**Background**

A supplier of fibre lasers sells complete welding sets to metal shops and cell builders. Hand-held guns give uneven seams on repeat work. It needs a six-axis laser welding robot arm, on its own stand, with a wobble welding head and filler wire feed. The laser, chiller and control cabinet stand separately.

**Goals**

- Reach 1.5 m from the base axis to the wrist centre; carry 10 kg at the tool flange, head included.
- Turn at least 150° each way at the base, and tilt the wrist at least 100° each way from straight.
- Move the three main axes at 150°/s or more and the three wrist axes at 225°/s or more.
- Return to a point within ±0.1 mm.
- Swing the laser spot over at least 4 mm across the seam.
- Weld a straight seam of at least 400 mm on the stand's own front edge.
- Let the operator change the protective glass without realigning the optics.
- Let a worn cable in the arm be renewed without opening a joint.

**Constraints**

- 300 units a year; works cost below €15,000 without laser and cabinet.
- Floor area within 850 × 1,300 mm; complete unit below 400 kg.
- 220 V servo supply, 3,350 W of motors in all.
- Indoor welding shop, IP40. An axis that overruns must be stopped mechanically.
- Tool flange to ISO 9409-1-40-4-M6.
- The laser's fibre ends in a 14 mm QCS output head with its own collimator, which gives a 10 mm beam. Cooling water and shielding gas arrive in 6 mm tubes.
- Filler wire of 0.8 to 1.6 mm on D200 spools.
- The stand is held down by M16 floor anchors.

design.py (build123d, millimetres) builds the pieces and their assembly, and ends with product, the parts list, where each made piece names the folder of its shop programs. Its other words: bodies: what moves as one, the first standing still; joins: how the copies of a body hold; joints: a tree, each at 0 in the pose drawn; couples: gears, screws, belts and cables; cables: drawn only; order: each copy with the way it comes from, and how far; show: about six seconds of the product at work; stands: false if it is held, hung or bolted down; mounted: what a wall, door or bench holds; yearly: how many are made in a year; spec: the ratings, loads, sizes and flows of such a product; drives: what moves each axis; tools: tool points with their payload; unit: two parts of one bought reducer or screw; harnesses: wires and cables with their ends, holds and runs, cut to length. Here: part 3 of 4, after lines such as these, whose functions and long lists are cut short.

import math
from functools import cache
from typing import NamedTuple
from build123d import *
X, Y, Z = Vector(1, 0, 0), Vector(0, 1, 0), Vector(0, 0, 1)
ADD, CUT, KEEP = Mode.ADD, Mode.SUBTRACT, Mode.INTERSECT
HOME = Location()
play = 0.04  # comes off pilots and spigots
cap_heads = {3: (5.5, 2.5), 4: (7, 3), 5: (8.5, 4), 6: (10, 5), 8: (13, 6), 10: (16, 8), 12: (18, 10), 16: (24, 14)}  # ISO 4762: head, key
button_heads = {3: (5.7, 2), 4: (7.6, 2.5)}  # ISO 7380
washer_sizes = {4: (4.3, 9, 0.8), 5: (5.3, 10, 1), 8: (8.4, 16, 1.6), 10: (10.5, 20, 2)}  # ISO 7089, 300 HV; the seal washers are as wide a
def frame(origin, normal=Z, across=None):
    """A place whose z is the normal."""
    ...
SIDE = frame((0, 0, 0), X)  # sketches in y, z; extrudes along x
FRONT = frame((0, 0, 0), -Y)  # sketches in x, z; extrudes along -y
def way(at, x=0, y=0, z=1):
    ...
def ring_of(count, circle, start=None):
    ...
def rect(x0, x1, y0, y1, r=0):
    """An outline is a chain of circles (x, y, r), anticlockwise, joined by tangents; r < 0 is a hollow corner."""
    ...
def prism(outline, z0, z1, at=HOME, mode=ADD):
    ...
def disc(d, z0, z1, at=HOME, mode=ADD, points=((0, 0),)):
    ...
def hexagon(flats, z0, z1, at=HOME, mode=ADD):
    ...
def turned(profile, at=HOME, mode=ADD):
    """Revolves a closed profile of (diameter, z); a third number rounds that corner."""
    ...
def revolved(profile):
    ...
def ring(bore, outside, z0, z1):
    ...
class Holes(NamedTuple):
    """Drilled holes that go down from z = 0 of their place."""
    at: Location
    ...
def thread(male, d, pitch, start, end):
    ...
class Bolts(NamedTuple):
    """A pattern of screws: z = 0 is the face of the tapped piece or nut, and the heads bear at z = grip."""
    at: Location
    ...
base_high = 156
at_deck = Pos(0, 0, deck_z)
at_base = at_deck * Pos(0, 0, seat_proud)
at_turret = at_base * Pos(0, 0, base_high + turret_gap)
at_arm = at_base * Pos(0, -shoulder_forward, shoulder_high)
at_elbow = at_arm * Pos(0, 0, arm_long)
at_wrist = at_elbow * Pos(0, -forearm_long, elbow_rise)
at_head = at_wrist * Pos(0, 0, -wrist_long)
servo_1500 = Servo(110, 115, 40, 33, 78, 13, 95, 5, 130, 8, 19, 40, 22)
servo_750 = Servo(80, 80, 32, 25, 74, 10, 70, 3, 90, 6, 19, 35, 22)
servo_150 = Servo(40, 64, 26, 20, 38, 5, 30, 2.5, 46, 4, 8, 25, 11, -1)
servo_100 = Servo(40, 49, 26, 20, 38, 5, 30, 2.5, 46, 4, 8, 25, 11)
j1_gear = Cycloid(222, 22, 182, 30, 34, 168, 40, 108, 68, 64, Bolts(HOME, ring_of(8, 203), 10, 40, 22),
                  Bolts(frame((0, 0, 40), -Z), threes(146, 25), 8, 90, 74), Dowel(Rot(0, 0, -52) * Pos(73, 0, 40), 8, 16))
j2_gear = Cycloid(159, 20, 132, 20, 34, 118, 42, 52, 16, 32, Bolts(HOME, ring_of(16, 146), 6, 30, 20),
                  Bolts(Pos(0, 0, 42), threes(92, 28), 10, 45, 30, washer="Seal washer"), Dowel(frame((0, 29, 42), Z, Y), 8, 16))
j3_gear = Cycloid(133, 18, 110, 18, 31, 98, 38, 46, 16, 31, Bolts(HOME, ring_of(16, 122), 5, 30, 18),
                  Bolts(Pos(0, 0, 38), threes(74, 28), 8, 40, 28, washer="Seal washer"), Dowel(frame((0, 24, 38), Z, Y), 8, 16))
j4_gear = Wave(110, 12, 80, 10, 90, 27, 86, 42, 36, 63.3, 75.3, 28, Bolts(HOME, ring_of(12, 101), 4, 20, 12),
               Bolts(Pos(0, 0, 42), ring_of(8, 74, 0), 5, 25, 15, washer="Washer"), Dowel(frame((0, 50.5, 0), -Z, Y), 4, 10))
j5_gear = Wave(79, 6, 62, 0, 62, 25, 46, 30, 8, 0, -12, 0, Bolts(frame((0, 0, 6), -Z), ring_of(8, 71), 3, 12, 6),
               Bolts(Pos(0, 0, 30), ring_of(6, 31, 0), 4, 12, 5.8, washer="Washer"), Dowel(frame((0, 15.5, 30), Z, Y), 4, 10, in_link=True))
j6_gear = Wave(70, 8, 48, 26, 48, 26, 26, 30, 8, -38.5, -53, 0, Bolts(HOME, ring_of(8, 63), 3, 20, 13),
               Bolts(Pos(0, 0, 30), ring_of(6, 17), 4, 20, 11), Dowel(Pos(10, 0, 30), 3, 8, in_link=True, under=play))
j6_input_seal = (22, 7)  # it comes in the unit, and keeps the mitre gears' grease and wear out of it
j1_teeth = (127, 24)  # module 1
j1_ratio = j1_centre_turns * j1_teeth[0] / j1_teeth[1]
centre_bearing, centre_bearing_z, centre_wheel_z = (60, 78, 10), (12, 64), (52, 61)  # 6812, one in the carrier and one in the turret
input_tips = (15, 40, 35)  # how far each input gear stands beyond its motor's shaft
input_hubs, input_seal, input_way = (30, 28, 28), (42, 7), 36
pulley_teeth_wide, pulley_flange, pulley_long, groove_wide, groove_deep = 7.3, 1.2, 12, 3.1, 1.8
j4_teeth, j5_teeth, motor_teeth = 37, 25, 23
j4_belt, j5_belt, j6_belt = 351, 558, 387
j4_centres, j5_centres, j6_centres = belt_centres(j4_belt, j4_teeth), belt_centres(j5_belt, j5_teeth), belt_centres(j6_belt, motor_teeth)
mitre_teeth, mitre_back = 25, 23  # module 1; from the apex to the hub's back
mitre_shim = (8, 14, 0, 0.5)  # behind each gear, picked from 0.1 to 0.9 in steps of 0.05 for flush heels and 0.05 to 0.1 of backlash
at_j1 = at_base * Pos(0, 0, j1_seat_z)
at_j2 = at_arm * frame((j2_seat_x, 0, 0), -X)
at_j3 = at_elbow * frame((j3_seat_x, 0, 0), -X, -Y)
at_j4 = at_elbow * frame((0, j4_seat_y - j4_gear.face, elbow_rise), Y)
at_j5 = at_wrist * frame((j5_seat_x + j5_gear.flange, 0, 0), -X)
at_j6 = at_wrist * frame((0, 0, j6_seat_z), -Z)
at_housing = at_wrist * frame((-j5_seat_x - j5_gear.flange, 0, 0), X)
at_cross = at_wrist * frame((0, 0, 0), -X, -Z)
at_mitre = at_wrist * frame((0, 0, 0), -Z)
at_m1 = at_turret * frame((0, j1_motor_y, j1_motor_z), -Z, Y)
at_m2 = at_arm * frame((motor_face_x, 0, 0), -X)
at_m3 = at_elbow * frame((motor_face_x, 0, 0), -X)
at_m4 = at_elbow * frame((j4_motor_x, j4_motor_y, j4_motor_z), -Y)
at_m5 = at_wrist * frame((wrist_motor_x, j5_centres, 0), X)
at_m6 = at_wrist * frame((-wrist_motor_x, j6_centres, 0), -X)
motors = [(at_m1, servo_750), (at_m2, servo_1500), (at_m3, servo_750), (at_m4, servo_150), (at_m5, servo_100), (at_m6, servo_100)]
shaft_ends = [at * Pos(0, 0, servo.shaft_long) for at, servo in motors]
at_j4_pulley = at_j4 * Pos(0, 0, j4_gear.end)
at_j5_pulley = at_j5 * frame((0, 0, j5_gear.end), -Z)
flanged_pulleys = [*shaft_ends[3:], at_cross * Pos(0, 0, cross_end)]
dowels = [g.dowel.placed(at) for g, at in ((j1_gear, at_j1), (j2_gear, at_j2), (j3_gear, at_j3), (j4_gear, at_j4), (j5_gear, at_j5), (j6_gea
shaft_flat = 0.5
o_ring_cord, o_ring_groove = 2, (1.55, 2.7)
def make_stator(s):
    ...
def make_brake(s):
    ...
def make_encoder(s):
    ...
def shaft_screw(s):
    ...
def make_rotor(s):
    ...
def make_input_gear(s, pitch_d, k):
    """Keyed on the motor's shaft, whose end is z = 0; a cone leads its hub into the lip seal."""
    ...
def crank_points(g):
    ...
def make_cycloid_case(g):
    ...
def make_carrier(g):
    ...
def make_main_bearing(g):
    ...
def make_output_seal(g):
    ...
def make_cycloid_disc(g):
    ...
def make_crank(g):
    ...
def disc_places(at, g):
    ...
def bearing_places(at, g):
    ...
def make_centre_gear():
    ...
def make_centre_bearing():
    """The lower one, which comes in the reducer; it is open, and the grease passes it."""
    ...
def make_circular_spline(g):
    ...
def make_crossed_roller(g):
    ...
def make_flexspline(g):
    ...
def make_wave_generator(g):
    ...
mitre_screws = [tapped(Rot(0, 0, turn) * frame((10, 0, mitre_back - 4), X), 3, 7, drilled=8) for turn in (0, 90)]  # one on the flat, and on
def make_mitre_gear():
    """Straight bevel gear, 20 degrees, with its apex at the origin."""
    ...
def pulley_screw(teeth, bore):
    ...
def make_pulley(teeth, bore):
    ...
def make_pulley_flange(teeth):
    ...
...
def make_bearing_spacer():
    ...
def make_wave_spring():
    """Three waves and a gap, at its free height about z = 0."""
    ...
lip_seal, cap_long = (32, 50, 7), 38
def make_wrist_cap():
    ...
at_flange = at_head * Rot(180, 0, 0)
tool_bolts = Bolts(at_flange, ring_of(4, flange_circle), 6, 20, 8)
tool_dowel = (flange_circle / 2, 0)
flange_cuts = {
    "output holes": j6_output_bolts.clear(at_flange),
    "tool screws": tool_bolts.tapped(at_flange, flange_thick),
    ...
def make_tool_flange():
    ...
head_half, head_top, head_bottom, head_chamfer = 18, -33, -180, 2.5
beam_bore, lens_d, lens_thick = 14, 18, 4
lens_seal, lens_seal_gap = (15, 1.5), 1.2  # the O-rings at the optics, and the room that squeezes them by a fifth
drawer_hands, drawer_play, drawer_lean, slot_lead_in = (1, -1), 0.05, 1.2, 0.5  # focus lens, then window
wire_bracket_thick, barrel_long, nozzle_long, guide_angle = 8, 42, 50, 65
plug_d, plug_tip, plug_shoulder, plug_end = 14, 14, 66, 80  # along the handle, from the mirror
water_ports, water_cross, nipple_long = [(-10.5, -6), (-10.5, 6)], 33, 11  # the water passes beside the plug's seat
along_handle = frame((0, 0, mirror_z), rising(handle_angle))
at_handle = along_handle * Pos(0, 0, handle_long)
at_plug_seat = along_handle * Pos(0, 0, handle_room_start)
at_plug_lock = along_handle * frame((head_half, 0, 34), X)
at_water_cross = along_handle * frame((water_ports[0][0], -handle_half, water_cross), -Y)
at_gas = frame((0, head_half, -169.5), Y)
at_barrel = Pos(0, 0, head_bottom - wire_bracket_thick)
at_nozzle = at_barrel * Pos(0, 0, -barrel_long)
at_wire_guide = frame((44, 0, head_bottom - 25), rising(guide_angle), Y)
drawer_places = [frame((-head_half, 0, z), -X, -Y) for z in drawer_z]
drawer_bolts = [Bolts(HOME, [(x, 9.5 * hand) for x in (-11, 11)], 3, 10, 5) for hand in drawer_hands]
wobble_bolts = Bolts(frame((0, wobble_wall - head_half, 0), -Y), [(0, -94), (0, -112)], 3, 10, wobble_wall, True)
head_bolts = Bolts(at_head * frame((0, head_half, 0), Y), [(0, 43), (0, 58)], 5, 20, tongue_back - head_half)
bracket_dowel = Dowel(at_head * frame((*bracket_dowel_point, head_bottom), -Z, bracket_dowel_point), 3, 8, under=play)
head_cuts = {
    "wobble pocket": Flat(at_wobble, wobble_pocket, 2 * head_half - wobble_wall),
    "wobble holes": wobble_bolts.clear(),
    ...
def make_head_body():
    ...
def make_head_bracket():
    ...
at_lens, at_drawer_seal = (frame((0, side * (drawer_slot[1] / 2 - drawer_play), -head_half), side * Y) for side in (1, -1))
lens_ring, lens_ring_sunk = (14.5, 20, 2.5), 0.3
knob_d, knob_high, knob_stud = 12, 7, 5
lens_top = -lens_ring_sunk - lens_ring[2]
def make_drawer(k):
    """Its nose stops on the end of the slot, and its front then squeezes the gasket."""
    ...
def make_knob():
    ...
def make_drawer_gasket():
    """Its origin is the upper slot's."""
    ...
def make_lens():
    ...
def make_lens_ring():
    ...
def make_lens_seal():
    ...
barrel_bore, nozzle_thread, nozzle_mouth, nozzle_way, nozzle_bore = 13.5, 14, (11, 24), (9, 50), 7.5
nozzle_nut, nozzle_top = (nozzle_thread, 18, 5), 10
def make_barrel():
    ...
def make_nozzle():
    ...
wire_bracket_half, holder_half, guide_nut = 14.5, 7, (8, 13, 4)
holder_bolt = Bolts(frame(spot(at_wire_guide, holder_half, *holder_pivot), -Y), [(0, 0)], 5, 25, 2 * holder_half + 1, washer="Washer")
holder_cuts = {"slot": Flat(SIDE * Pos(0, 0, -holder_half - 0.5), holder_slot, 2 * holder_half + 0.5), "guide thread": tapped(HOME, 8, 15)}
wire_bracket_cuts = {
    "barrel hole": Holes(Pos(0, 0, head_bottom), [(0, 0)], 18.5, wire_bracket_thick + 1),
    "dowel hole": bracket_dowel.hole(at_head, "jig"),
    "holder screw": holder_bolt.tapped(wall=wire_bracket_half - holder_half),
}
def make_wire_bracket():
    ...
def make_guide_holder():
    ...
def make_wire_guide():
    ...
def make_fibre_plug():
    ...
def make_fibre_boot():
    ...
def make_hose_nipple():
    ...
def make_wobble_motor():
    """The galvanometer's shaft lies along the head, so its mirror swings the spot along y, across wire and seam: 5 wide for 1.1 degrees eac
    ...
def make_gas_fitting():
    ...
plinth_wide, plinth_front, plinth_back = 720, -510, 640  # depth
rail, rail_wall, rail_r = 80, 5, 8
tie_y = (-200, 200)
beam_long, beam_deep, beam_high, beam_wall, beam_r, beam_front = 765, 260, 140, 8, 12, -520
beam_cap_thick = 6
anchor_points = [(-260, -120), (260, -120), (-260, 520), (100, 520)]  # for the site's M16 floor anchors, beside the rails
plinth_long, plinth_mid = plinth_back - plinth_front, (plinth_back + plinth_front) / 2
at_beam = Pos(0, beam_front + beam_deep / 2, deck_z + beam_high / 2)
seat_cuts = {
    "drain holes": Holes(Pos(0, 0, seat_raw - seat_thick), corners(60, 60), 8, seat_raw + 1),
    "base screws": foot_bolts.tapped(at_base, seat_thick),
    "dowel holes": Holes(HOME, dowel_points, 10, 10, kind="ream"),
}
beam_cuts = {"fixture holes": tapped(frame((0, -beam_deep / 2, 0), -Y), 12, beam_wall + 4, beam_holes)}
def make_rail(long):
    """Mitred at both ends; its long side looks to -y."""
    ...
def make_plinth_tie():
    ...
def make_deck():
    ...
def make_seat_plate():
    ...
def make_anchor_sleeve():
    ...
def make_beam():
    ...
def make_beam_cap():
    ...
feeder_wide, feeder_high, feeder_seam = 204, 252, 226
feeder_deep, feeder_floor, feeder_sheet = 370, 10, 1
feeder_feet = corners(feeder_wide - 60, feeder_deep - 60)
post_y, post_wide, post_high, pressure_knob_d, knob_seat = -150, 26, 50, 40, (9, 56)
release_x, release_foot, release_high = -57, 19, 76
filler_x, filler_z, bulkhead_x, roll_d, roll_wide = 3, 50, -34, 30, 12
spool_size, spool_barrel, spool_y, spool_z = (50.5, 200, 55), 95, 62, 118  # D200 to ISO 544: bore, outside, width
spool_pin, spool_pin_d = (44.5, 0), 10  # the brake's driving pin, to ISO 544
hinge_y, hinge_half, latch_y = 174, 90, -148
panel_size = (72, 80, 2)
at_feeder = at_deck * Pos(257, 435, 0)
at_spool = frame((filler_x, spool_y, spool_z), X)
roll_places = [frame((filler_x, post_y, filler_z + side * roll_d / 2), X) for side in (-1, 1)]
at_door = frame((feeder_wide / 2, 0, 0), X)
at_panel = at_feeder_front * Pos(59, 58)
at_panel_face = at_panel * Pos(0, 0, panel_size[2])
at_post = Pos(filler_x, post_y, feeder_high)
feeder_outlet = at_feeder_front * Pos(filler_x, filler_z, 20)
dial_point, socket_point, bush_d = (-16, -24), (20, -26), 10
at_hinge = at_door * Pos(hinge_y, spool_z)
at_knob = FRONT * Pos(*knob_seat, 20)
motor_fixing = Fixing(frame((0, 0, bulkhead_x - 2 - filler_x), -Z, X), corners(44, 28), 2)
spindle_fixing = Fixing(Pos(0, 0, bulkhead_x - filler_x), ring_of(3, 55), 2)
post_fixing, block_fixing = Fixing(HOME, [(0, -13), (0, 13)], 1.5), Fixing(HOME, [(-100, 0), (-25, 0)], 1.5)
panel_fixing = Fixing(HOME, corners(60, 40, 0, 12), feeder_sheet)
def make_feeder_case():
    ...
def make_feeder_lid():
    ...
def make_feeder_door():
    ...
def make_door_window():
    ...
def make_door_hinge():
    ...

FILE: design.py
def make_door_latch():
    """A quarter turn; its tongue lies behind the rim of the opening."""
    with BuildPart() as part:
        turned([(0, -4), (16, -4), (16, feeder_sheet), (24, feeder_sheet), (22, 5), (0, 5)])
        prism(rect(-3, 3, -14, 14, 2), 5, 17)
        prism(rect(-28, 0, -6, 6, 2), -feeder_sheet - 2, -feeder_sheet)
    return part.part


def make_feeder_panel():
    wide, high, thick = panel_size
    with BuildPart() as part:
        prism(rect(-wide / 2, wide / 2, -high / 2, high / 2, 4), 0, thick)
        disc(bush_d, 0, thick, mode=CUT, points=[dial_point, socket_point])
        panel_fixing.screws()
    return part.part


def make_panel_fitting(d, high, edge):
    """The dial or the socket: its bush goes through panel and case to its body behind them."""
    back = -panel_size[2] - feeder_sheet
    return revolved([(0, back - 10), (16, back - 10), (16, back), (bush_d, back), (bush_d, 0), (d, 0), (d, high, edge), (0, high)])


def make_feeder_display():
    with BuildPart() as part:
        prism(rect(-26, 26, -10, 10, 1), 0, 1.5)
    return part.part


def make_round_knob(d, high):
    return revolved([(0, 0), (d, 0), (d, high, d / 7), (0, high)])


def make_feeder_keypad():
    """Feed, retract and stop."""
    with BuildPart() as part:
        prism(rect(-28, 28, -8, 8, 3), 0, 0.8)
        with GridLocations(20, 0, 3, 1):
            add(make_round_knob(12, 4))
    return part.part


def make_spool_spindle():
    """With its friction brake and the nut that holds the spool."""
    bore, _, wide = spool_size
    root = bulkhead_x - filler_x
    with BuildPart() as part:
        turned([(40, root), (100, root), (100, -wide / 2), (bore - 0.1, -wide / 2), (bore - 0.1, wide / 2), (68, wide / 2), (64, wide / 2 + 16, 3), (40, wide / 2 + 16)])
        disc(spool_pin_d - 0.1, -wide / 2, 3.5 - wide / 2, points=[spool_pin])
        spindle_fixing.screws()
    return part.part


def make_wire_spool():
    bore, outside, wide = spool_size
    with BuildPart() as part:
        add(ring(bore, outside, -wide / 2, wide / 2))
        add(ring(spool_barrel, outside, 4 - wide / 2, wide / 2 - 4), mode=CUT)
        disc(30, -wide / 2, wide / 2, mode=CUT, points=ring_of(6, 135))
        disc(spool_pin_d, -wide / 2, 4 - wide / 2, mode=CUT, points=[spool_pin])
    return part.part


def make_filler_coil():
    return ring(spool_barrel, 155, 4 - spool_size[2] / 2, spool_size[2] / 2 - 4)


def make_feed_motor():
    """A worm gear motor behind the bulkhead; its shaft carries the lower roll."""
    face = bulkhead_x - 2 - filler_x
    with BuildPart() as part:
        prism(rect(-28, 32, -22, 50, 8), face - 52, face)
        disc(50, 32, 140, SIDE, points=[(24, face - 26)])
        disc(10, face, roll_wide / 2 + 2)
        for z in (-roll_wide / 2 - 2, roll_wide / 2):
            disc(14, z, z + 2)
        motor_fixing.screws()
    return part.part


def make_feed_roll():
    half = roll_wide / 2
    return revolved([(10, -half), (roll_d, -half), (roll_d, -0.7), (roll_d - 1.4, 0), (roll_d, 0.7), (roll_d, half), (10, half)])


def make_pressure_yoke():
    """It carries the upper roll, and its bar rises to the spring in the post."""
    with BuildPart() as part:
        prism(rect(-10, 10, -8, 24, 2), -11, 11)
        prism(rect(-11, 11, -9, 17), -roll_wide / 2 - 0.1, roll_wide / 2 + 0.1, mode=CUT)
        disc(10, -11, 11)
        prism(rect(-6, 6, 24, feeder_high - filler_z - roll_d / 2), -3, 3)
    return part.part


def make_pressure_knob():
    d = pressure_knob_d
    return revolved([(0, -12), (12, -12), (12, -8), (8, -8), (8, 0), (d, 0), (d, 18, d / 7), (0, 18)])


def make_release_lever():
    with BuildPart() as part:
        disc(5, release_foot / 2, release_high, points=[(release_x, 0)])
        disc(12, -6, 6, FRONT, points=[(release_x, release_foot / 2)])
    return part.part


def make_pressure_post():
    with BuildPart() as part:
        prism(rect(-post_wide / 2, post_wide / 2, -20, 20, 3), 0, post_high)
        disc(post_wide, -12, 20, FRONT, points=[knob_seat])
        add(at_knob * make_pressure_knob(), mode=CUT)
        post_fixing.screws()
    return part.part


def make_release_block():
    """It holds the cam that lifts the upper roll for threading."""
    with BuildPart() as part:
        prism([(-118, 0), (-post_wide / 2, 0), (-post_wide / 2, 34), (-34, 31, 3), (-41, release_foot + 3, -3), (-115, release_foot - 3, 3)], -15, 15, FRONT)
        add(make_release_lever(), mode=CUT)
        block_fixing.screws()
    return part.part


def make_feeder_outlet():
    with BuildPart() as part:
        turned([(0, -38), (4, -38), (8, -32), (8, -20), (14, -20), (14, -2), (12, 0), (0, 0)])
        hexagon(19, -20, -13)
        hexagon(13, -25, -20 - feeder_sheet)  # its nut
        disc(2, -38, 0, mode=CUT)
    return part.part


# ---------------------------------------------------------------- standard parts


@cache
def make_screw(size, length, button=False):
    head, key = (button_heads if button else cap_heads)[size]
    high = 0.55 * size if button else size
    crown = [(head, 0.15 * high), (0.9 * head, 0.4 * high), (0.5 * head, high)] if button else [(head, 0.9 * high), (head - 0.2 * size, high)]
    with BuildPart() as part:
        turned([(0, -length), (size - 0.7, -length), (size, 0.35 - length), (size, 0), (head, 0), *crown, (0, high)])
        hexagon(key, 0.45 * high, high, mode=CUT)
    return part.part


def make_set_screw(length, size=3):
    with BuildPart() as part:
        turned([(0, -length), (size - 0.7, -length), (size, 0.35 - length), (size, 0), (0, 0)])
        hexagon(size / 2, -0.6 * size, 0, mode=CUT)
    return part.part


def make_dowel(d, long):
    return revolved([(0, 0), (d - 1.2, 0), (d, 0.6), (d, long - 0.6), (d - 1.2, long), (0, long)])


def make_diamond_pin(d, long, under=0):
    """It is relieved along x, the line to the round dowel or pilot, so the pitch of the two needn't be exact."""
    with BuildPart() as part:
        add(make_dowel(d - under, long))
        disc(d + 0.02, 0.6, long / 2)  # shank p6
        for turn in (0, 180):
            prism([(0.34 * d, 0), (0.1 * d, -0.6 * d), (0.6 * d, -0.6 * d), (0.6 * d, 0.6 * d), (0.1 * d, 0.6 * d)], long / 2, long, Rot(0, 0, turn), CUT)
    return part.part


def make_o_ring(pilot):
    with BuildPart() as part:
        Torus((pilot - 3 + o_ring_cord) / 2, o_ring_cord / 2)
    return part.part


def make_lip_seal(shaft, outside, wide):
    return ring(shaft - 0.8, outside, 0, wide)


def make_bearing_ring(bore, outside, wide, outer):
    middle, deep = (bore + outside) / 2, (outside - bore) / 2
    with BuildPart() as part:
        add(ring(middle + 0.1, outside, 0, wide) if outer else ring(bore, middle, 0, wide))
        with Locations((0, 0, wide / 2)):
            Torus(middle / 2, deep / 4 + 0.02 * outer, mode=CUT if outer else ADD)
    return part.part


def make_spacer():
    with BuildPart() as part:
        hexagon(5.5, -spacer_high, 0)
        disc(3, -spacer_high - 4, -spacer_high)
        disc(3, -6, 0, mode=CUT)
    return part.part


nut_high = 3.2  # ISO 4032 M4


def make_nut(size=4, flats=7, high=nut_high):
    with BuildPart() as part:
        hexagon(flats, 0, high, Rot(0, 0, 30))
        disc(size, 0, high, mode=CUT)
    return part.part


def make_drain_plug():
    with BuildPart() as part:
        disc(8, -8, 0)
        hexagon(7, 0, 4.5)
    return part.part


scale_long, scale_wide, scale_thick, scale_pitch = 35, 5, 0.4, 2.5


def make_scale(r):
    """Stuck round a hub, with its long middle tick on +x, once the joint stands at its gauged zero."""
    with BuildPart() as part:
        add(ring(2 * r, 2 * (r + scale_thick), 0, scale_wide))
        prism(rect(0, r + 1, -scale_long / 2, scale_long / 2), 0, scale_wide, mode=KEEP)
        for k in range(-6, 7):
            prism(rect(r + scale_thick / 2, r + 1, -0.2, 0.2), 0, scale_wide * (0.6 if k else 1), Rot(0, 0, math.degrees(k * scale_pitch / r)), CUT)
    return part.part


def make_grease_nipple():
    with BuildPart() as part:
        turned([(1.5, -5.5), (6, -5.5), (6, 3), (4.5, 5), (6.5, 7.5), (4, 10), (1.5, 10)])
        hexagon(7, 0, 3)
    return part.part


def make_gland(size, bore):
    with BuildPart() as part:
        turned([(0, -8), (size, -8), (size, 6), (size + 3, 6), (size + 3, 18, 4), (0, 18)])
        hexagon(size + 4, 0, 5)
        disc(bore, -8, 18, mode=CUT)
    return part.part


def make_angle_fitting():
    """Its thread turns in the knee, so that it can be aimed and then locked."""
    with BuildPart() as part:
        disc(32, -8, angle_fitting_knee)
        hexagon(36, 0, 4)
        with Locations((0, 0, angle_fitting_knee)):
            Sphere(16.5, arc_size1=-25)
        turned([(0, 0), (32, 0), (32, 7), (35, 7), (35, 18, 3), (0, 18)], at_angle_mouth)
        disc(26, -8, angle_fitting_knee, mode=CUT)
        with Locations((0, 0, angle_fitting_knee)):
            Sphere(14.3, mode=CUT)
        disc(conduit_d, 0, 18, at_angle_mouth, CUT)
    return part.part


def make_clip(d):
    """A rubber-lined P-clip on z = 0; what it holds runs along y."""
    with BuildPart() as part:
        disc(d + 5, -7.5, 7.5, FRONT, points=[(0, d / 2 + 2.6)])
        prism(rect(0, clip_reach + 7, -7.5, 7.5), 0, 3)
        disc(d, -7.5, 7.5, FRONT, CUT, [(0, d / 2 + 2.6)])
        clip_bolt(HOME).clear().cut()
    return part.part


at_swivel = Pos(0, 0, swivel[1] / 2 + 0.1) * FRONT


def swivel_ring(bore, gap=0):
    d, _, wide = swivel
    with BuildPart() as part:
        add(ring(bore, d - 3 + gap, -wide / 2, wide / 2))
        add(ring(bore, d + gap, -wide / 4 - gap, wide / 4 + gap))
    return at_swivel * part.part

def make_sleeve_holder():
    _, d, wide = swivel
    with BuildPart() as part:
        disc(d, -wide / 2, wide / 2, at_swivel)
        prism(rect(0, clip_reach + 7, -wide / 2, wide / 2), 0, 3)
        add(swivel_ring(0, 0.1), mode=CUT)
        clip_bolt(HOME).clear().cut()
    return part.part


# ---------------------------------------------------------------- assembly

socket_screws = [socket_bolts.placed(at) for at in socket_places]
board_screws = Bolts(at_board, board_holes, 3, 6, board_size[2], True)
input_screws = [Bolts(at, [(0, 0)], 5, tip + 10, tip + washer_sizes[5][2], washer="Seal washer") for at, tip in zip(shaft_ends, input_tips)]
flange_screws = [Bolts(at, [(0, 0)], 3, 6, 1, True) for at in flanged_pulleys]
drawer_screws = [bolts.placed(at_head * at) for bolts, at in zip(drawer_bolts, drawer_places)]
wobble_screws, holder_screw = wobble_bolts.placed(at_head), holder_bolt.placed(at_head)
earth_screws = [plate_earth, base_earth, arm_earth]
all_bolts = [foot_bolts, plate_bolts, hatch_bolts, *socket_screws, board_screws, j1_case_bolts, j1_output_bolts, pan_bolts, j2_case_bolts, j2_output_bolts, j3_case_bolts, j3_output_bolts,
             j4_case_bolts, j4_output_bolts, j5_case_bolts, j5_output_bolts, j6_case_bolts, j6_output_bolts, *motor_bolts, *input_screws, *flange_screws, left_lid_bolts, right_lid_bolts, hood_bolts, tongue_bolts, stop_cover_bolts,
             *arm_cover_bolts, *arm_clips, elbow_clip, wing_lid_bolts, rear_lid_bolts, bracket_bolts, motor_cover_bolts, housing_bolts, *cover_bolts, *wrist_plate_bolts, tool_bolts, head_bolts,
             *drawer_screws, wobble_screws, holder_screw, j2_buffer_bolts, *earth_screws]
all_dowels = [*dowels, bracket_dowel]
small_pulley_screws = [at * frame((13.5, 0, -pulley_teeth_wide / 2), X) for at in (*flanged_pulleys, at_j5_pulley)]
short_set_screws = [at_j4_pulley * frame((j4_gear.shaft / 2 + 3.5, 0, -pulley_teeth_wide / 2), X),
                    *[at * screw.at * Pos(0, 0, -2 - flat) for screw, flat in zip(mitre_screws, (shaft_flat, 0.01)) for at in (at_cross, at_mitre)]]
cross_bearings = [at_housing, at_housing * Pos(0, 0, housing_long - cross_bearing[2])]
at_gear_bearing = at_j1 * Pos(0, 0, centre_bearing_z[1])
lens_places = [at_head * at * at_lens * Pos(0, 0, lens_top) for at in drawer_places]
lens_seal_places = [*[at * Pos(0, 0, -lens_thick - lens_seal_gap / 2) for at in lens_places],
                    *[at_head * at * at_drawer_seal * Pos(0, 0, drawer_play - lens_seal_gap / 2) for at in drawer_places]]


def screws(name):
    return [b.at * Pos(*p, b.grip) * make_screw(b.size, b.length, b.button) for b in all_bolts if b.name() == name for p in b.points]


def washers(size, kind="Washer"):
    bore, outside, thick = washer_sizes[size]
    washer = ring(bore if kind == "Washer" else size + play, outside, 0, thick)
    return [b.at * Pos(*p, b.seat()) * washer for b in all_bolts if (b.washer, b.size) == (kind, size) for p in b.points]


def input_seals(d):
    return [at * Pos(0, 0, servo.pilot_long + 1) * make_lip_seal(d, *input_seal) for (at, servo), hub_d in zip(motors, input_hubs) if hub_d == d]


def pins(name):
    return [pin.at * Rot(180 * pin.in_link, 0, 0) * Pos(0, 0, -pin.long / 2) * make_diamond_pin(pin.d, pin.long, pin.under) for pin in all_dowels if pin.name() == name]


if __name__ == "__main__":
    end_rail, side_rail, plinth_tie, beam_cap = make_rail(plinth_wide), make_rail(plinth_long), make_plinth_tie(), make_beam_cap()
    side_cover, mitre_gear, wrist_pulley = make_side_cover(), make_mitre_gear(), make_pulley(motor_teeth, 8)
    assembly = Compound(children=[
        *[Pos(0, plinth_mid, rail / 2) * Rot(0, 0, turn) * Pos(0, (rail - plinth_long) / 2) * end_rail for turn in (0, 180)],  # End rail
        *[Pos(0, plinth_mid, rail / 2) * Rot(0, 0, turn) * Pos(0, (rail - plinth_wide) / 2) * side_rail for turn in (90, 270)],  # Side rail
        *[Pos(0, y, rail / 2) * plinth_tie for y in tie_y],  # Plinth tie
        at_deck * make_deck(),  # Deck
        at_base * make_seat_plate(),  # Seat plate
        *[Pos(*p) * make_anchor_sleeve() for p in anchor_points],  # Anchor sleeve
        at_beam * make_beam(),  # Beam
        *[at_beam * frame((side * (beam_long / 2 - beam_cap_thick), 0, 0), side * X) * beam_cap for side in (1, -1)],  # Beam cap
        at_feeder * make_feeder_case(),  # Wire feeder
        at_feeder * make_feeder_lid(),  # Feeder lid
        *[at_feeder * Pos(*p) * ring(0, 26, 0, feeder_floor) for p in feeder_feet],  # Feeder foot
        at_feeder * at_door * make_feeder_door(),  # Feeder door
        at_feeder * at_door * Pos(spool_y, spool_z) * make_door_window(),  # Feeder window
        at_feeder * at_hinge * make_door_hinge(),  # Feeder hinge
        at_feeder * at_door * Pos(latch_y, spool_z) * make_door_latch(),  # Feeder latch
        at_feeder * at_panel * make_feeder_panel(),  # Feeder panel
        at_feeder * at_panel_face * Pos(0, 24) * make_feeder_display(),  # Feeder display
        at_feeder * at_panel_face * Pos(*dial_point) * make_panel_fitting(20, 14, 3),  # Feeder dial
        at_feeder * at_panel_face * Pos(0, 2) * make_feeder_keypad(),  # Feeder keypad
        at_feeder * at_panel_face * Pos(*socket_point) * make_panel_fitting(16, 8, 0.5),  # Feeder socket
        at_feeder * feeder_outlet * make_feeder_outlet(),  # Feeder outlet
        at_feeder * at_spool * make_spool_spindle(),  # Spool spindle
        at_feeder * at_spool * make_wire_spool(),  # Wire spool
        at_feeder * at_spool * make_filler_coil(),  # Filler wire
        at_feeder * roll_places[0] * make_feed_motor(),  # Feed motor
        at_feeder * roll_places[0] * make_feed_roll(),  # Drive roll
        at_feeder * roll_places[1] * ring(10, roll_d, -roll_wide / 2, roll_wide / 2),  # Pressure roll
        at_feeder * roll_places[1] * make_pressure_yoke(),  # Pressure yoke
        at_feeder * at_post * make_pressure_post(),  # Pressure post
        at_feeder * at_post * at_knob * make_pressure_knob(),  # Pressure knob
        at_feeder * at_post * make_release_block(),  # Release block
        at_feeder * at_post * make_release_lever(),  # Release lever
        at_base * make_base(),  # Base
        at_base * Pos(*dowel_points[0], -10) * make_dowel(10, 20),  # Base dowel
        at_base * Pos(*dowel_points[1], -10) * make_diamond_pin(10, 20),  # Diamond pin
        *[at_base * Pos(*p, foot_seat) * ring(17, 30, 0, 3) for p in foot_bolts.points],  # Foot washer
        at_plate * make_socket_plate(),  # Socket plate
        at_hatch * make_battery_hatch(),  # Battery hatch
        *[at * make_socket_housing() for at in socket_places],  # Socket housing
        *[at * make_socket_insert() for at in socket_places],  # Socket insert
        *[at_board * Pos(*p) * make_spacer() for p in board_holes],  # Board spacer
        *[b.at * Pos(*b.points[0]) * ring(*lock_washer) for b in earth_screws],  # Earth lock washer
        at_board * make_board(),  # Battery board
        at_turret * make_turret(),  # Turret
        at_pan * make_j1_pan(),  # J1 grease pan
        at_pan * Pos(0, 0, pan_floor) * make_j1_tube(),  # J1 cable tube
        at_turret * Pos(0, 0, tube_seal_z) * ring(tube_d - 1.2, tube_seal[1], 0, tube_seal[2]),  # Tube seal
        at_turret * at_j1_vent * make_set_screw(6, 6),  # Vent plug
        at_turret * at_zero_pin * make_zero_pin(),  # Zero pin
        left_lid_bolts.at * make_left_lid(),  # Left turret lid
        right_lid_bolts.at * make_right_lid(),  # Right turret lid
        at_tongue * make_cable_tongue(),  # Cable tongue
        at_hood * make_cable_hood(),  # Cable hood
        at_arm * make_upper_arm(),  # Upper arm
        *[b.at * make_arm_cover() for b in arm_cover_bolts],  # Arm cover
        at_elbow * make_elbow(),  # Elbow
        wing_lid_bolts.at * make_junction_lid(),  # Junction lid
        rear_lid_bolts.at * make_rear_lid(),  # Rear lid
        at_m4 * make_j4_bracket(),  # J4 motor bracket
        at_pad * make_j4_motor_cover(),  # J4 motor cover
        at_j4_tube * make_j4_tube(),  # J4 cable tube
        at_wrist * make_forearm(),  # Forearm
        *[b.at * side_cover for b in cover_bolts],  # Side cover
        *[at * make_motor_plate() for at in (at_m5, at_m6)],  # Motor plate
        at_wrist * make_wrist_body(),  # Wrist body
        at_housing * make_bearing_housing(),  # Bearing housing
        at_housing * Pos(0, 0, support_z) * make_bearing_ring(*support_bearing, False),  # Support bearing inner ring
        at_housing * Pos(0, 0, support_z) * make_bearing_ring(*support_bearing, True),  # Support bearing outer ring
        *[at * ring(8, 10.6, 0, 5) for at in cross_bearings],  # Shaft bearing inner ring
        *[at * ring(10.7, 16, 0, 5) for at in cross_bearings],  # Shaft bearing outer ring
        at_housing * Pos(0, 0, cross_bearing[2]) * make_bearing_spacer(),  # Bearing spacer
        at_housing * Pos(0, 0, cross_bearing[2] + spring_room / 2) * make_wave_spring(),  # Wave washer
        at_cross * make_cross_shaft(),  # Cross shaft
        *[at * Pos(0, 0, mitre_back) * ring(*mitre_shim) for at in (at_cross, at_mitre)],  # Mitre shim
        at_wrist * at_sight_plug * Pos(0, 0, -0.5) * make_set_screw(*reversed(sight_plug)),  # Sight plug
        *[at * mitre_gear for at in (at_cross, at_mitre)],  # Mitre gear
        at_j6 * make_wrist_cap(),  # Wrist cap
        at_j6 * Pos(0, 0, cap_long - lip_seal[2]) * ring(*lip_seal[:2], 0, lip_seal[2]),  # Flange seal
        at_flange * make_tool_flange(),  # Tool flange
        at_j4_pulley * make_pulley(j4_teeth, j4_gear.shaft),  # J4 pulley
        at_j5_pulley * make_pulley(j5_teeth, 8),  # J5 pulley
        *[at * wrist_pulley for at in flanged_pulleys],  # Wrist pulley
        *[at * make_pulley_flange(motor_teeth) for at in flanged_pulleys],  # Wrist pulley flange
        shaft_ends[3] * Rot(0, 0, -15) * make_belt(j4_centres, motor_teeth, j4_teeth),  # J4 belt
        shaft_ends[4] * make_belt(j5_centres, motor_teeth, j5_teeth),  # J5 belt
        shaft_ends[5] * make_belt(j6_centres, motor_teeth, motor_teeth),  # J6 belt
        at_m2 * make_stator(servo_1500),  # Motor 1500 W stator
        at_m2 * make_rotor(servo_1500),  # Motor 1500 W rotor
        at_m2 * make_brake(servo_1500),  # Motor 1500 W brake
        at_m2 * make_encoder(servo_1500),  # Motor 1500 W encoder
        *[at * make_stator(servo_750) for at in (at_m1, at_m3)],  # Motor 750 W stator
        *[at * make_rotor(servo_750) for at in (at_m1, at_m3)],  # Motor 750 W rotor
        *[at * make_brake(servo_750) for at in (at_m1, at_m3)],  # Motor 750 W brake
        *[at * make_encoder(servo_750) for at in (at_m1, at_m3)],  # Motor 750 W encoder
        at_m4 * make_stator(servo_150),  # Motor 150 W stator
        at_m4 * make_rotor(servo_150),  # Motor 150 W rotor
        at_m4 * make_brake(servo_150),  # Motor 150 W brake
        at_m4 * make_encoder(servo_150),  # Motor 150 W encoder
        *[at * make_stator(servo_100) for at in (at_m5, at_m6)],  # Motor 100 W stator
        *[at * make_rotor(servo_100) for at in (at_m5, at_m6)],  # Motor 100 W rotor
        *[at * make_brake(servo_100) for at in (at_m5, at_m6)],  # Motor 100 W brake
        *[at * make_encoder(servo_100) for at in (at_m5, at_m6)],  # Motor 100 W encoder
        *input_seals(30),  # Input seal 30
        *input_seals(28),  # Input seal 28
        at_j1 * make_centre_gear(),  # J1 centre gear
        at_j1 * Pos(0, 0, centre_bearing_z[0]) * make_centre_bearing(),  # J1 centre bearing
        at_gear_bearing * make_bearing_ring(*centre_bearing, False),  # Gear bearing inner ring
        at_gear_bearing * make_bearing_ring(*centre_bearing, True),  # Gear bearing outer ring
        shaft_ends[0] * make_input_gear(servo_750, j1_teeth[1], 0),  # J1 input gear
        at_j1 * make_cycloid_case(j1_gear),  # J1 reducer case
        at_j1 * make_carrier(j1_gear),  # J1 carrier
        at_j1 * make_output_seal(j1_gear),  # J1 output seal
        *[at * make_main_bearing(j1_gear) for at in bearing_places(at_j1, j1_gear)],  # J1 main bearing
        *[at * make_cycloid_disc(j1_gear) for at in disc_places(at_j1, j1_gear)],  # J1 cycloid disc
        *[at_j1 * Pos(*p) * make_crank(j1_gear) for p in crank_points(j1_gear)],  # J1 crank
        *[at * make_o_ring(j1_gear.pilot) for at in (at_j1 * Pos(0, 0, -6), at_pan * Pos(0, 0, pan_floor / 2))],  # O-ring 179
        shaft_ends[1] * make_input_gear(servo_1500, j2_gear.sun, 1),  # J2 input gear
        at_j2 * make_cycloid_case(j2_gear),  # J2 reducer case
        at_j2 * make_carrier(j2_gear),  # J2 carrier
        at_j2 * make_output_seal(j2_gear),  # J2 output seal
        *[at * make_main_bearing(j2_gear) for at in bearing_places(at_j2, j2_gear)],  # J2 main bearing
        *[at * make_cycloid_disc(j2_gear) for at in disc_places(at_j2, j2_gear)],  # J2 cycloid disc
        *[at_j2 * Pos(*p) * make_crank(j2_gear) for p in crank_points(j2_gear)],  # J2 crank
        at_j2 * Pos(0, 0, -6) * make_o_ring(j2_gear.pilot),  # O-ring 129
        shaft_ends[2] * make_input_gear(servo_750, j3_gear.sun, 2),  # J3 input gear
        at_j3 * make_cycloid_case(j3_gear),  # J3 reducer case
        at_j3 * make_carrier(j3_gear),  # J3 carrier
        at_j3 * make_output_seal(j3_gear),  # J3 output seal
        *[at * make_main_bearing(j3_gear) for at in bearing_places(at_j3, j3_gear)],  # J3 main bearing
        *[at * make_cycloid_disc(j3_gear) for at in disc_places(at_j3, j3_gear)],  # J3 cycloid disc
        *[at_j3 * Pos(*p) * make_crank(j3_gear) for p in crank_points(j3_gear)],  # J3 crank
        at_j3 * Pos(0, 0, -6) * make_o_ring(j3_gear.pilot),  # O-ring 107
        at_j4 * make_circular_spline(j4_gear),  # J4 circular spline
        at_j4 * make_crossed_roller(j4_gear),  # J4 crossed roller bearing
        at_j4 * make_flexspline(j4_gear),  # J4 flexspline
        at_j4 * make_wave_generator(j4_gear),  # J4 wave generator
        at_j5 * make_circular_spline(j5_gear),  # J5 circular spline
        at_j5 * make_crossed_roller(j5_gear),  # J5 crossed roller bearing
        at_j5 * make_flexspline(j5_gear),  # J5 flexspline
        at_j5 * make_wave_generator(j5_gear),  # J5 wave generator
        at_j6 * make_circular_spline(j6_gear),  # J6 circular spline
        at_j6 * make_crossed_roller(j6_gear),  # J6 crossed roller bearing
        at_j6 * make_flexspline(j6_gear),  # J6 flexspline
        at_j6 * make_wave_generator(j6_gear),  # J6 wave generator
        at_j6 * Pos(0, 0, -j6_gear.back) * make_lip_seal(j6_gear.shaft + 3, *j6_input_seal),  # J6 input seal
        at_base * at_j1_stop * make_stop_dog(),  # Stop dog
        *[at_base * at_j1_stop * Rot(0, 0, turn) * Pos(dog_long / 2, 0, stop_pocket[2] / 2) * make_buffer() for turn in (0, 180)],  # Buffer
        stop_cover_bolts.at * make_stop_cover(),  # Stop cover
        j2_buffer_bolts.at * make_stop_block(),  # Shoulder stop block
        *[j2_buffer_bolts.at * Rot(0, 0, turn) * Pos(stop_block_half, 0) * make_shoulder_buffer() for turn in (0, 180)],  # Shoulder buffer
        *[at_elbow * at * Pos(0, 0, -stop_pin[1]) * make_stop_pin() for at in j3_buffers],  # Elbow stop pin
        *[at_elbow * at * make_elbow_buffer() for at in j3_buffers],  # Elbow buffer
        at_base * frame((0, 0, base_high - 2.2), -Z, -Y) * make_scale(base_d / 2 + 0.2),  # Base scale
        at_turret * frame((0, 0, 0.5), Z, -Y) * make_scale(disc_d / 2),  # Turret scale
        at_arm * frame((low_hub[1] - 1, 0, 0), -X, -Y) * make_scale(low_hub[0] / 2),  # Shoulder scale
        at_elbow * frame((top_hub[1] - 1, 0, 0), -X, -Y) * make_scale(top_hub[0] / 2),  # Elbow scale
        at_wrist * frame((-fork_half - 1, 0, 0), -X, -Y) * make_scale(cheek[0][2]),  # Fork scale
        at_wrist * frame((0.5 - wrist_half, 0, 0), X, -Y) * make_scale(wrist_d / 2),  # Wrist scale
        *[at * make_grease_nipple() for at in (at_base * at_j1_nipple, at_turret * at_j2_nipple, at_elbow * at_j3_nipple, at_wrist * at_j6_nipple)],  # Grease nipple
        at_turret * at_turret_conduit * make_angle_fitting(),  # Conduit angle fitting
        at_elbow * at_elbow_conduit * make_gland(32, conduit_d),  # Conduit gland
        at_turret * at_turret_gland * make_gland(25, 11),  # Turret gland
        at_elbow * at_elbow_gland * make_gland(16, 10),  # Elbow gland
        *[b.at * make_clip(conduit_d) for b in arm_clips],  # Conduit clip
        elbow_clip.at * make_sleeve_holder(),  # Sleeve holder
        elbow_clip.at * swivel_ring(conduit_d),  # Sleeve swivel
        at_head * make_head_bracket(),  # Head bracket
        at_flange * Pos(*tool_dowel, -6) * make_diamond_pin(6, 12, play),  # Tool dowel
        at_head * make_head_body(),  # Head body
        at_head * drawer_places[0] * make_drawer_gasket(),  # Drawer gasket
        at_head * drawer_places[0] * make_drawer(0),  # Lens drawer
        at_head * drawer_places[1] * make_drawer(1),  # Window drawer
        drawer_screws[0].at * Pos(0, 0, drawer_screws[0].grip) * make_knob(),  # Lens knob
        drawer_screws[1].at * Pos(0, 0, drawer_screws[1].grip) * make_knob(),  # Window knob
        lens_places[0] * make_lens(),  # Focus lens
        lens_places[1] * make_lens(),  # Protective window
        *[at * make_lens_ring() for at in lens_places],  # Lens ring
        *[at * make_lens_seal() for at in lens_seal_places],  # O-ring 15
        at_head * along_handle * make_fibre_plug(),  # Fibre plug
        at_head * along_handle * make_fibre_boot(),  # Fibre boot
        *[at_head * at_plug_seat * Pos(*p) * make_hose_nipple() for p in water_ports],  # Hose nipple
        at_head * at_handle * make_gland(32, conduit_d),  # Handle gland
        at_head * make_wobble_motor(),  # Wobble mirror
        at_head * at_gas * make_gas_fitting(),  # Gas fitting
        at_head * make_wire_bracket(),  # Wire bracket
        at_head * at_wire_guide * make_wire_guide(),  # Wire guide
        at_head * at_wire_guide * make_guide_holder(),  # Guide holder
        at_head * at_wire_guide * make_nut(*guide_nut),  # Guide nut
        at_head * at_barrel * make_barrel(),  # Barrel
        at_head * at_nozzle * make_nozzle(),  # Nozzle
        at_head * at_nozzle * Pos(0, 0, -nozzle_nut[2]) * make_nut(*nozzle_nut),  # Nozzle nut
        *[at_arm * at * make_drain_plug() for at in drain_places],  # Drain plug
        *[at * make_set_screw(10) for at in small_pulley_screws],  # Set screw M3x10
        *[at * make_set_screw(4) for at in short_set_screws],  # Set screw M3x4
        *[at_head * at * make_set_screw(8, 4) for at in (at_plug_lock * Pos(0, 0, 8 + (plug_d - play) / 2 - head_half), at_water_cross)],  # Set screw M4x8
        *[b.at * Pos(*p, -nut_high) * make_nut() for b in motor_bolts[3:] for p in b.points],  # Nut M4
        *pins("Dowel 3x8"),  # Dowel 3x8
        *pins("Dowel 4x10"),  # Dowel 4x10
        *pins("Dowel 8x16"),  # Dowel 8x16
        *washers(4),  # Washer M4
        *washers(5),  # Washer M5
        *washers(5, "Seal washer"),  # Seal washer M5
        *washers(8, "Seal washer"),  # Seal washer M8
        *washers(10, "Seal washer"),  # Seal washer M10
        *screws("Screw M3x10"),  # Screw M3x10
        *screws("Screw M3x12"),  # Screw M3x12
        *screws("Screw M3x20"),  # Screw M3x20
        *screws("Screw M4x6"),  # Screw M4x6
        *screws("Screw M4x10"),  # Screw M4x10
        *screws("Screw M4x12"),  # Screw M4x12
        *screws("Screw M4x16"),  # Screw M4x16
        *screws("Screw M4x20"),  # Screw M4x20
        *screws("Screw M5x12"),  # Screw M5x12
        *screws("Screw M5x16"),  # Screw M5x16
        *screws("Screw M5x20"),  # Screw M5x20
        *screws("Screw M5x25"),  # Screw M5x25
        *screws("Screw M5x30"),  # Screw M5x30
        *screws("Screw M5x45"),  # Screw M5x45
        *screws("Screw M5x50"),  # Screw M5x50
        *screws("Screw M6x12"),  # Screw M6x12
        *screws("Screw M6x20"),  # Screw M6x20
        *screws("Screw M6x30"),  # Screw M6x30
        *screws("Screw M8x25"),  # Screw M8x25
        *screws("Screw M8x40"),  # Screw M8x40
        *screws("Screw M8x90"),  # Screw M8x90
        *screws("Screw M10x40"),  # Screw M10x40
        *screws("Screw M10x45"),  # Screw M10x45
        *screws("Screw M12x30"),  # Screw M12x30
        *screws("Screw M16x40"),  # Screw M16x40
        *screws("Button screw M3x6"),  # Button screw M3x6
        *screws("Button screw M3x10"),  # Button screw M3x10
        *screws("Button screw M4x8"),  # Button screw M4x8
        *screws("Button screw M4x10"),  # Button screw M4x10
    ])


# ---------------------------------------------------------------- product

RED, BLACK, CHARCOAL, NAVY, BLUE = "#c62b12 paint", "#17181d paint", "#202329 paint", "#17235f paint", "#1b2f8f anodised"
# The four A356 links are heat-treated to T6 before machining
IRON, CAST_ALLOY, ALLOY, STEEL, SHEET, C45 = "ductile iron", "aluminium A356", "aluminium 6061-T6", "mild steel S235", "steel DC01", "steel C45"

def made(name, material, finish, cuts=None, threads=()):
    threads = [*threads, *(t for cut in (cuts or {}).values() if isinstance(cut, Holes) for t in cut.threads())]
    return {name: {"folder": name.lower().replace(" ", "_"), "material": material, "finish": finish, **({"threads": threads} if threads else {})}}


def bought(name, sold_as, grams=0, finish="steel", material="steel", threads=()):
    return {name: {"bought": sold_as, "finish": finish, "material": material, **({"grams": round(grams)} if grams else {}), **({"threads": threads} if threads else {})}}


def axial(male, d, pitch, z0, z1):
    return [thread(male, d, pitch, (0, 0, z0), (0, 0, z1))]


def diamond_sold_as(d, long, under=0):
    return f"diamond dowel pin {d} p6 x {long}, " + f"head {d - under:g}, " * (under > 0) + "hardened and ground"


def servo_pieces(watts, s, torque, amps, grams):
    sold_as = f"AC servo motor {watts} W 220 V {amps} A, {torque} N m, 6000 rpm peak, {s.square} frame, with {'shaft oil seal, ' * (s.square > 40)}24 V brake and 17-bit absolute encoder"
    return {**bought(f"Motor {watts} W stator", sold_as, 0.58 * grams, BLACK, "aluminium"),
            **bought(f"Motor {watts} W rotor", sold_as, 0.22 * grams, threads=shaft_screw(s).threads()),
            **bought(f"Motor {watts} W brake", sold_as, 0.16 * grams, BLACK),
            **bought(f"Motor {watts} W encoder", sold_as, 0.04 * grams, "black plastic", "PBT-GF30")}


def cycloid_pieces(j, g, sold_as, grams):
    return {**bought(f"{j} reducer case", sold_as, 0.28 * grams),
            **bought(f"{j} carrier", sold_as, 0.4 * grams, threads=() if g is j1_gear else g.output_bolts.tapped().threads()),
            **bought(f"{j} main bearing", sold_as), **bought(f"{j} cycloid disc", sold_as), **bought(f"{j} crank", sold_as),
            **bought(f"{j} output seal", sold_as, 20, "black rubber", "rubber NBR"), **bought(f"{j} input gear", sold_as, 130)}


def wave_pieces(j, g, sold_as, grams):
    return {**bought(f"{j} circular spline", sold_as, grams), **bought(f"{j} crossed roller bearing", sold_as),
            **bought(f"{j} flexspline", sold_as, threads=g.output_bolts.tapped().threads()), **bought(f"{j} wave generator", sold_as)}


j6_sold_as = "high-torque strain wave reducer size 14 with sealed input shaft, 80:1"
swivel_sold_as = "split swivel holder for corrugated robot conduit 28"
fibre_sold_as = "QCS output head of the laser's fibre, with collimator F50"
feeder_sold_as = "filler wire feeder for laser welding, 0.8 to 1.6 mm, 24 V 2 A, with a D200 spool"
feeder_parts = {  # finish, material, grams
    "Wire feeder": (NAVY, "steel", 0), "Feeder lid": (NAVY, "steel", 0), "Feeder door": (NAVY, "steel", 0),
    "Feeder window": ("clear", "PC", 0), "Feeder hinge": (BLACK, "steel", 0), "Feeder latch": (BLACK, "zinc", 0), "Feeder panel": ("black plastic", "PC", 0),
    "Feeder display": ("#5a1512 plastic", "PC", 0), "Feeder dial": ("aluminium", "aluminium", 0), "Feeder keypad": ("grey plastic", "ABS", 0), "Feeder socket": ("zinc steel", "brass", 0),
    "Feeder outlet": ("brass", "brass", 0), "Spool spindle": ("black plastic", "PA6", 0), "Wire spool": ("grey plastic", "PS", 0), "Filler wire": ("stainless steel", "stainless steel", 3500),
    "Feed motor": ("zinc steel", "steel", 1300), "Drive roll": ("steel", "steel", 0), "Pressure roll": ("steel", "steel", 0), "Pressure yoke": ("zinc steel", "steel", 0), "Pressure post": (NAVY, "aluminium", 0),
    "Pressure knob": ("black plastic", "PA6", 0), "Release block": ("black plastic", "PA6", 0), "Release lever": ("blackened steel", "steel", 0),
}
j1_sold_as = "hollow cycloidal reducer RV-50C with centre gear and pinion of {} and {} teeth, {:.0f}:1".format(*j1_teeth, j1_ratio)
pieces = {
    **made("End rail", STEEL, BLACK), **made("Side rail", STEEL, BLACK), **made("Plinth tie", STEEL, BLACK), **made("Deck", STEEL, BLACK),
    **made("Seat plate", STEEL, BLACK, seat_cuts), **made("Anchor sleeve", STEEL, BLACK), **made("Beam", STEEL, CHARCOAL, beam_cuts), **made("Beam cap", STEEL, CHARCOAL),
    **made("Base", IRON, RED, base_cuts), **made("Socket plate", STEEL, BLACK, socket_plate_cuts), **made("Battery hatch", STEEL, BLACK, hatch_cuts),
    **made("Battery board", "FR4", "green plastic"), **made("J1 grease pan", ALLOY, "aluminium"), **made("Stop dog", C45, "blackened steel"), **made("Stop cover", STEEL, RED),
    **made("Turret", IRON, RED, turret_cuts), **made("J1 cable tube", STEEL, "blackened steel"), **made("Left turret lid", SHEET, RED), **made("Right turret lid", SHEET, RED),
    **made("Cable tongue", SHEET, "zinc steel"), **made("Cable hood", "PC-ABS V0", "black plastic"),
    **made("Zero pin", STEEL, RED, threads=axial(True, 8, 1.25, -2.5, -12)), **made("Upper arm", CAST_ALLOY, RED, arm_cuts), **made("Arm cover", SHEET, RED),
    **made("Elbow", CAST_ALLOY, RED, elbow_cuts), **made("Junction lid", ALLOY, CHARCOAL), **made("Rear lid", ALLOY, CHARCOAL),
    **made("J4 motor bracket", STEEL, "zinc steel"), **made("J4 motor cover", "PC-ABS V0", "black plastic"), **made("J4 cable tube", "acetal (POM)", "white plastic"),
    **made("Forearm", CAST_ALLOY, RED, forearm_cuts), **made("Side cover", CAST_ALLOY, RED), **made("Motor plate", ALLOY, "aluminium"),
    **made("Wrist body", CAST_ALLOY, RED, wrist_cuts), **made("Bearing housing", ALLOY, "aluminium"), **made("Cross shaft", C45, "blackened steel", cross_cuts),
    **made("Bearing spacer", C45, "blackened steel"), **made("Wrist cap", ALLOY, RED), **made("Tool flange", C45, "blackened steel", flange_cuts),
    **made("J4 pulley", ALLOY, "aluminium", threads=pulley_screw(j4_teeth, j4_gear.shaft).threads()),
    **made("J5 pulley", ALLOY, "aluminium", threads=pulley_screw(j5_teeth, 8).threads()), **made("Wrist pulley", ALLOY, "aluminium", threads=pulley_screw(motor_teeth, 8).threads()),
    **made("Wrist pulley flange", SHEET, "zinc steel"),
    **made("Head bracket", ALLOY, "aluminium"), **made("Head body", ALLOY, "aluminium", head_cuts),
    **made("Lens drawer", ALLOY, "aluminium"), **made("Window drawer", ALLOY, BLUE), **made("Drawer gasket", "silicone", "black rubber"),
    **made("Wire bracket", ALLOY, "aluminium", wire_bracket_cuts), **made("Guide holder", ALLOY, "aluminium", holder_cuts),
    **made("Barrel", ALLOY, "aluminium", threads=axial(True, 18, 1, 2.5, 16) + axial(False, nozzle_thread, 1, -barrel_long, 15 - barrel_long)),
    **made("Nozzle", "copper", "copper", threads=axial(True, nozzle_thread, 1, -9, nozzle_top)),
    **servo_pieces(1500, servo_1500, 4.78, 7.5, 7200), **servo_pieces(750, servo_750, 2.39, 4.8, 3100), **servo_pieces(150, servo_150, 0.48, 1.6, 750), **servo_pieces(100, servo_100, 0.32, 1.1, 620),
    **cycloid_pieces("J1", j1_gear, j1_sold_as, 14600), **bought("J1 centre gear", j1_sold_as, 1100), **bought("J1 centre bearing", j1_sold_as, 105),
    **bought("Gear bearing inner ring", "ball bearing 6812 60 x 78 x 10", 45), **bought("Gear bearing outer ring", "ball bearing 6812 60 x 78 x 10", 60),
    **cycloid_pieces("J2", j2_gear, "cycloidal reducer RV-42N with input gear, 164:1", 6300), **cycloid_pieces("J3", j3_gear, "cycloidal reducer RV-25N with input gear, 149:1", 3800),
    **wave_pieces("J4", j4_gear, "hollow strain wave reducer size 25, 50:1", 1100), **wave_pieces("J5", j5_gear, "high-torque strain wave reducer size 17 with input shaft, 80:1", 290),
    **wave_pieces("J6", j6_gear, j6_sold_as, 420), **bought("J6 input seal", j6_sold_as, 3, "black rubber", "rubber NBR"),
    **bought("Support bearing inner ring", "ball bearing 6807-2RS 35 x 47 x 7", 11), **bought("Support bearing outer ring", "ball bearing 6807-2RS 35 x 47 x 7", 18),
    "Shaft bearing inner ring": {"bought": "BEARING 688"}, "Shaft bearing outer ring": {"bought": "BEARING 688"},  # 2RS: with the 6807 they close the gear room
    "Wave washer": {"bought": "bearing preload wave washer {} x {} x {}, free height {}, 20 N at {}".format(*wave_spring, spring_room), "finish": "steel", "material": "spring steel", "flexible": True},
    **bought("Mitre shim", "shim ring DIN 988 8 x 14 x 0.5, picked from a set"),
    **bought("Sight plug", "hexagon socket taper plug DIN 906 M12x1.5", 7, "blackened steel", threads=axial(True, sight_plug[0], 1.5, 0, -sight_plug[1])),
    **bought("Mitre gear", "hardened straight bevel gear, module 1, 25 teeth, bore 8", 30, threads=[t for screw in mitre_screws for t in screw.threads()]),
    **{k: v for j, long in (("J4", j4_belt), ("J5", j5_belt), ("J6", j6_belt)) for k, v in bought(f"{j} belt", f"toothed belt 60S4.5M{long}", long / 60, "black rubber", "rubber CR").items()},
    **bought("Tube seal", "radial lip seal 52 x 72 x 8", 22, "black rubber", "rubber NBR"), **bought("Flange seal", "radial lip seal 32 x 50 x 7", 12, "black rubber", "rubber NBR"),
    **{k: v for d in input_hubs for k, v in bought(f"Input seal {d}", "radial lip seal {} x {} x {}".format(d, *input_seal), 9, "black rubber", "rubber FKM").items()},
    **{k: v for size in (5, 8, 10) for k, v in bought(f"Seal washer M{size}", "seal washer M{} {} x {}, hardened steel with a bonded NBR lip".format(size, *washer_sizes[size][1:]), finish="zinc steel").items()},
    **{f"O-ring {pilot - 3}": {"bought": f"ORING {pilot - 3}x{o_ring_cord}"} for pilot in (j1_gear.pilot, j2_gear.pilot, j3_gear.pilot)},
    "O-ring 15": {"bought": "ORING 15x1.5", "material": "rubber FKM"},
    **bought("Buffer", "polyurethane spring block {} x {} x {}, 95 Shore A".format(*buffer), 80, "black rubber", "TPU"),
    **made("Shoulder stop block", C45, "blackened steel"), **made("Shoulder buffer", "TPU", "grey plastic"), **made("Elbow buffer", "TPU", "#c62b12 plastic"),  # 95 Shore A
    **bought("Elbow stop pin", "hardened pull dowel ISO 8735 20 m6 x 70 with vent flat, set with retaining compound", 160),
    **{k: v for link in ("Base", "Turret", "Shoulder", "Elbow", "Fork", "Wrist") for k, v in bought(f"{link} scale", "self-adhesive engraved scale strip 35 x 5", finish="aluminium", material="aluminium").items()},
    **bought("Drain plug", "hexagon head taper plug DIN 909 M8x1", 5, "blackened steel", threads=axial(True, 8, 1, 0, -8)),
    **bought("Diamond pin", diamond_sold_as(10, 20)), **bought("Tool dowel", diamond_sold_as(6, 12, play)),
    **bought("Grease nipple", "grease nipple DIN 71412 A M6x1", 4, "zinc steel", threads=axial(True, 6, 1, 0, -5.5)),
    **bought("Conduit gland", "split conduit fitting M32x1.5 for conduit 28", 25, "black plastic", "PA6", axial(True, 32, 1.5, 0, -8)),
    **bought("Conduit angle fitting", "split 45 degree swivel conduit fitting M32x1.5 for conduit 28", 35, "black plastic", "PA6", axial(True, 32, 1.5, 0, -8)),
    **bought("Turret gland", "cable gland M25x1.5 with a split insert", 16, "black plastic", "PA6", axial(True, 25, 1.5, 0, -8)),
    **bought("Elbow gland", "cable gland M16x1.5 with a split insert", 7, "black plastic", "PA6", axial(True, 16, 1.5, 0, -8)),
    **bought("Conduit clip", "lined P-clip DIN 3016 28 x 15", 20, "zinc steel"),
    **bought("Sleeve holder", swivel_sold_as, 25, BLACK, "aluminium"), **bought("Sleeve swivel", swivel_sold_as, 5, "black plastic", "PA6"),
    **bought("Socket housing", "heavy-duty bulkhead socket size 10B, 42 pins and earth, 250 V 10 A", 110, "grey paint", "aluminium"),
    **bought("Socket insert", "heavy-duty bulkhead socket size 10B, 42 pins and earth, 250 V 10 A", 70, "grey plastic", "PC"),
    **bought("Earth lock washer", "toothed lock washer DIN 6798 A 4.3", finish="zinc steel"),
    **bought("Board spacer", "hexagon spacer M3 x 8, male and female", 2, "brass", "brass", axial(True, 3, 0.5, -spacer_high, -spacer_high - 4) + axial(False, 3, 0.5, 0, -6)),
    **{k: v for name, (finish, material, grams) in feeder_parts.items() for k, v in bought(name, feeder_sold_as, grams, finish, material).items()},
    **bought("Feeder foot", "self-adhesive rubber foot D26", 0, "black rubber", "rubber NBR"),
    **bought("Focus lens", "fused silica lens D18 F150", 2, "clear", "glass"), **bought("Protective window", "fused silica window D18", 2, "clear", "glass"),
    **bought("Fibre plug", fibre_sold_as, 70, "stainless steel", "stainless steel"), **bought("Fibre boot", fibre_sold_as, 0, "black rubber", "rubber NBR"),
    **bought("Hose nipple", "barbed nipple M5 for 6 x 4 tube", 2, "brass", "brass", axial(True, 5, 0.8, 0, -4)),
    **bought("Handle gland", "split conduit fitting M32x1.5 for conduit 28, aluminium", 25, "aluminium", "aluminium", axial(True, 32, 1.5, 0, -8)),
    **bought("Wobble mirror", "galvanometer wobble module with a mirror 26 x 14, 15 V 1 A", 90, "aluminium", "aluminium", wobble_bolts.tapped().threads()),
    **{k: v for name, finish in (("Lens", "aluminium"), ("Window", BLUE))
       for k, v in bought(f"{name} knob", f"pull knob 12 with stud M3x5, {'blue' if finish == BLUE else 'clear'} anodised", 2, finish, "aluminium", axial(True, 3, 0.5, 0, -knob_stud)).items()},
    **bought("Lens ring", "slotted lens retaining ring M20x1", 1, "aluminium", "aluminium", axial(True, lens_ring[1], 1, 0, lens_ring[2])),
    **bought("Wire guide", "filler wire guide tube with M8 holder and liner coupling", 40, "stainless steel", "stainless steel", axial(True, 8, 1.25, 8, -12)),
    **bought("Gas fitting", "push-in elbow M5 for 6 mm tube", 6, "blue plastic", "brass", axial(True, 5, 0.8, 0, -4)),
    "Base dowel": {"bought": "ISO2338 10x20"}, "Foot washer": {"bought": "ISO7089 M16"},
    **{pin.name(): {"bought": diamond_sold_as(pin.d, pin.long, pin.under), "material": "steel"} for pin in all_dowels},
    **{f"Washer M{size}": {"bought": f"ISO7089 M{size}"} for size in (4, 5)},
    "Vent plug": {"bought": "ISO4026 M6x6"}, "Nut M4": {"bought": "ISO4032 M4"}, "Guide nut": {"bought": "ISO4035 M8"},
    **bought("Nozzle nut", "thin lock nut M14x1, 18 across flats", 6, "zinc steel", threads=axial(False, nozzle_thread, 1, 0, nozzle_nut[2])),
    "Set screw M3x10": {"bought": "ISO4026 M3x10"}, "Set screw M3x4": {"bought": "ISO4026 M3x4"}, "Set screw M4x8": {"bought": "ISO4026 M4x8"},
    **{b.name(): {"bought": f"{'ISO7380' if b.button else 'ISO4762'} M{b.size}x{b.length}", "finish": "stainless steel" if b.button or b.size == 3 else "blackened steel"} for b in all_bolts},
}

bodies = {"base": []}


def each(name, count):
    return [f"{name}-{k + 1}" for k in range(count)]


def put(toward, travel, **copies):
    """A step of the order; each copy is entered under the body that it belongs to."""
    copies = {body: [names] if isinstance(names, str) else names for body, names in copies.items()}
    for body, names in copies.items():
        bodies.setdefault(body, []).extend(names)
    how = {"in_place": toward} if isinstance(toward, str) else {"path": toward} if isinstance(toward, list) else {"from": toward, "travel": travel}
    return {"put": [name for names in copies.values() for name in names], **how}


def group(name, toward, travel, *steps):
    return [{"group": name, "steps": list(steps)}, {"put": [f"@{name}"], "from": toward, "travel": travel}]


def screw_names(bolts):
    owners = [b for b in all_bolts if b.name() == bolts.name() for _ in b.points]
    return [f"{bolts.name()}-{k + 1}" for k, b in enumerate(owners) if b is bolts]


def screw_in(bolts, body):
    return put(way(bolts.at), bolts.length + 2, **{body: screw_names(bolts)})


def washer_and_screw(bolts, body):
    owners = [b for b in all_bolts if (b.washer, b.size) == (bolts.washer, bolts.size) for _ in b.points]
    return [put(way(bolts.at), 25, **{body: [f"{bolts.washer} M{bolts.size}-{k + 1}" for k, b in enumerate(owners) if b is bolts]}), screw_in(bolts, body)]


def earth_on(k, body):
    return [put(way(earth_screws[k].at), 10, **{body: f"Earth lock washer-{k + 1}"}), screw_in(earth_screws[k], body)]


def drawer(k, name, glass):
    return [*group(name.lower(), -X, 40,
                   put(Z, 20, tool=f"{name}-1"), *[put(Z, 12, tool=copy) for copy in (f"O-ring 15-{k + 1}", f"{glass}-1", f"Lens ring-{k + 1}")], put(-Z, 5, tool=f"O-ring 15-{k + 3}")),
            screw_in(drawer_screws[k], "tool"), put(-X, 10, tool=name.replace("drawer", "knob-1"))]


def motor_parts(watts, copy, link, rotor):
    return {link: [f"Motor {watts} W {part}-{copy}" for part in ("stator", "brake", "encoder")], rotor: f"Motor {watts} W rotor-{copy}"}


def main_motor(k, watts, copy, link):
    (at, servo), rotor = motors[k - 1], f"rotor{k}"
    return [put(-way(at), 70, **{link: input_seal_copies[k - 1]}),
            *group(f"J{k} motor", -way(at), 150,
                   put(Z, 200, **motor_parts(watts, copy, link, rotor)), put(way(at), 40, **{rotor: f"J{k} input gear-1"}), *washer_and_screw(input_screws[k - 1], rotor)),
            screw_in(motor_bolts[k - 1], link)]


def pulley_flange_on(k):
    at, rotor = motors[k - 1][0], f"rotor{k}"
    return [put(way(at), 10, **{rotor: f"Wrist pulley flange-{k - 3}"}), screw_in(flange_screws[k - 4], rotor)]


def belt_motor(k, watts, copy, link, plate, *more):
    at, rotor = motors[k - 1][0], f"rotor{k}"
    nuts = each("Nut M4", 2 * (k - 3))[-2:]
    return group(f"J{k} motor", -X if k == 6 else X, 140,
                 put(Z, 200, **motor_parts(watts, copy, link, rotor)), put(way(at), 90, **{link: f"{plate}-{copy}"}), screw_in(motor_bolts[k - 1], link), put(way(at), 30, **{link: nuts}),
                 put(way(at), 30, **{rotor: f"Wrist pulley-{k - 3}"}), put(way(at, 1, 0, 0), 25, **{rotor: f"Set screw M3x10-{k - 3}"}), *more)
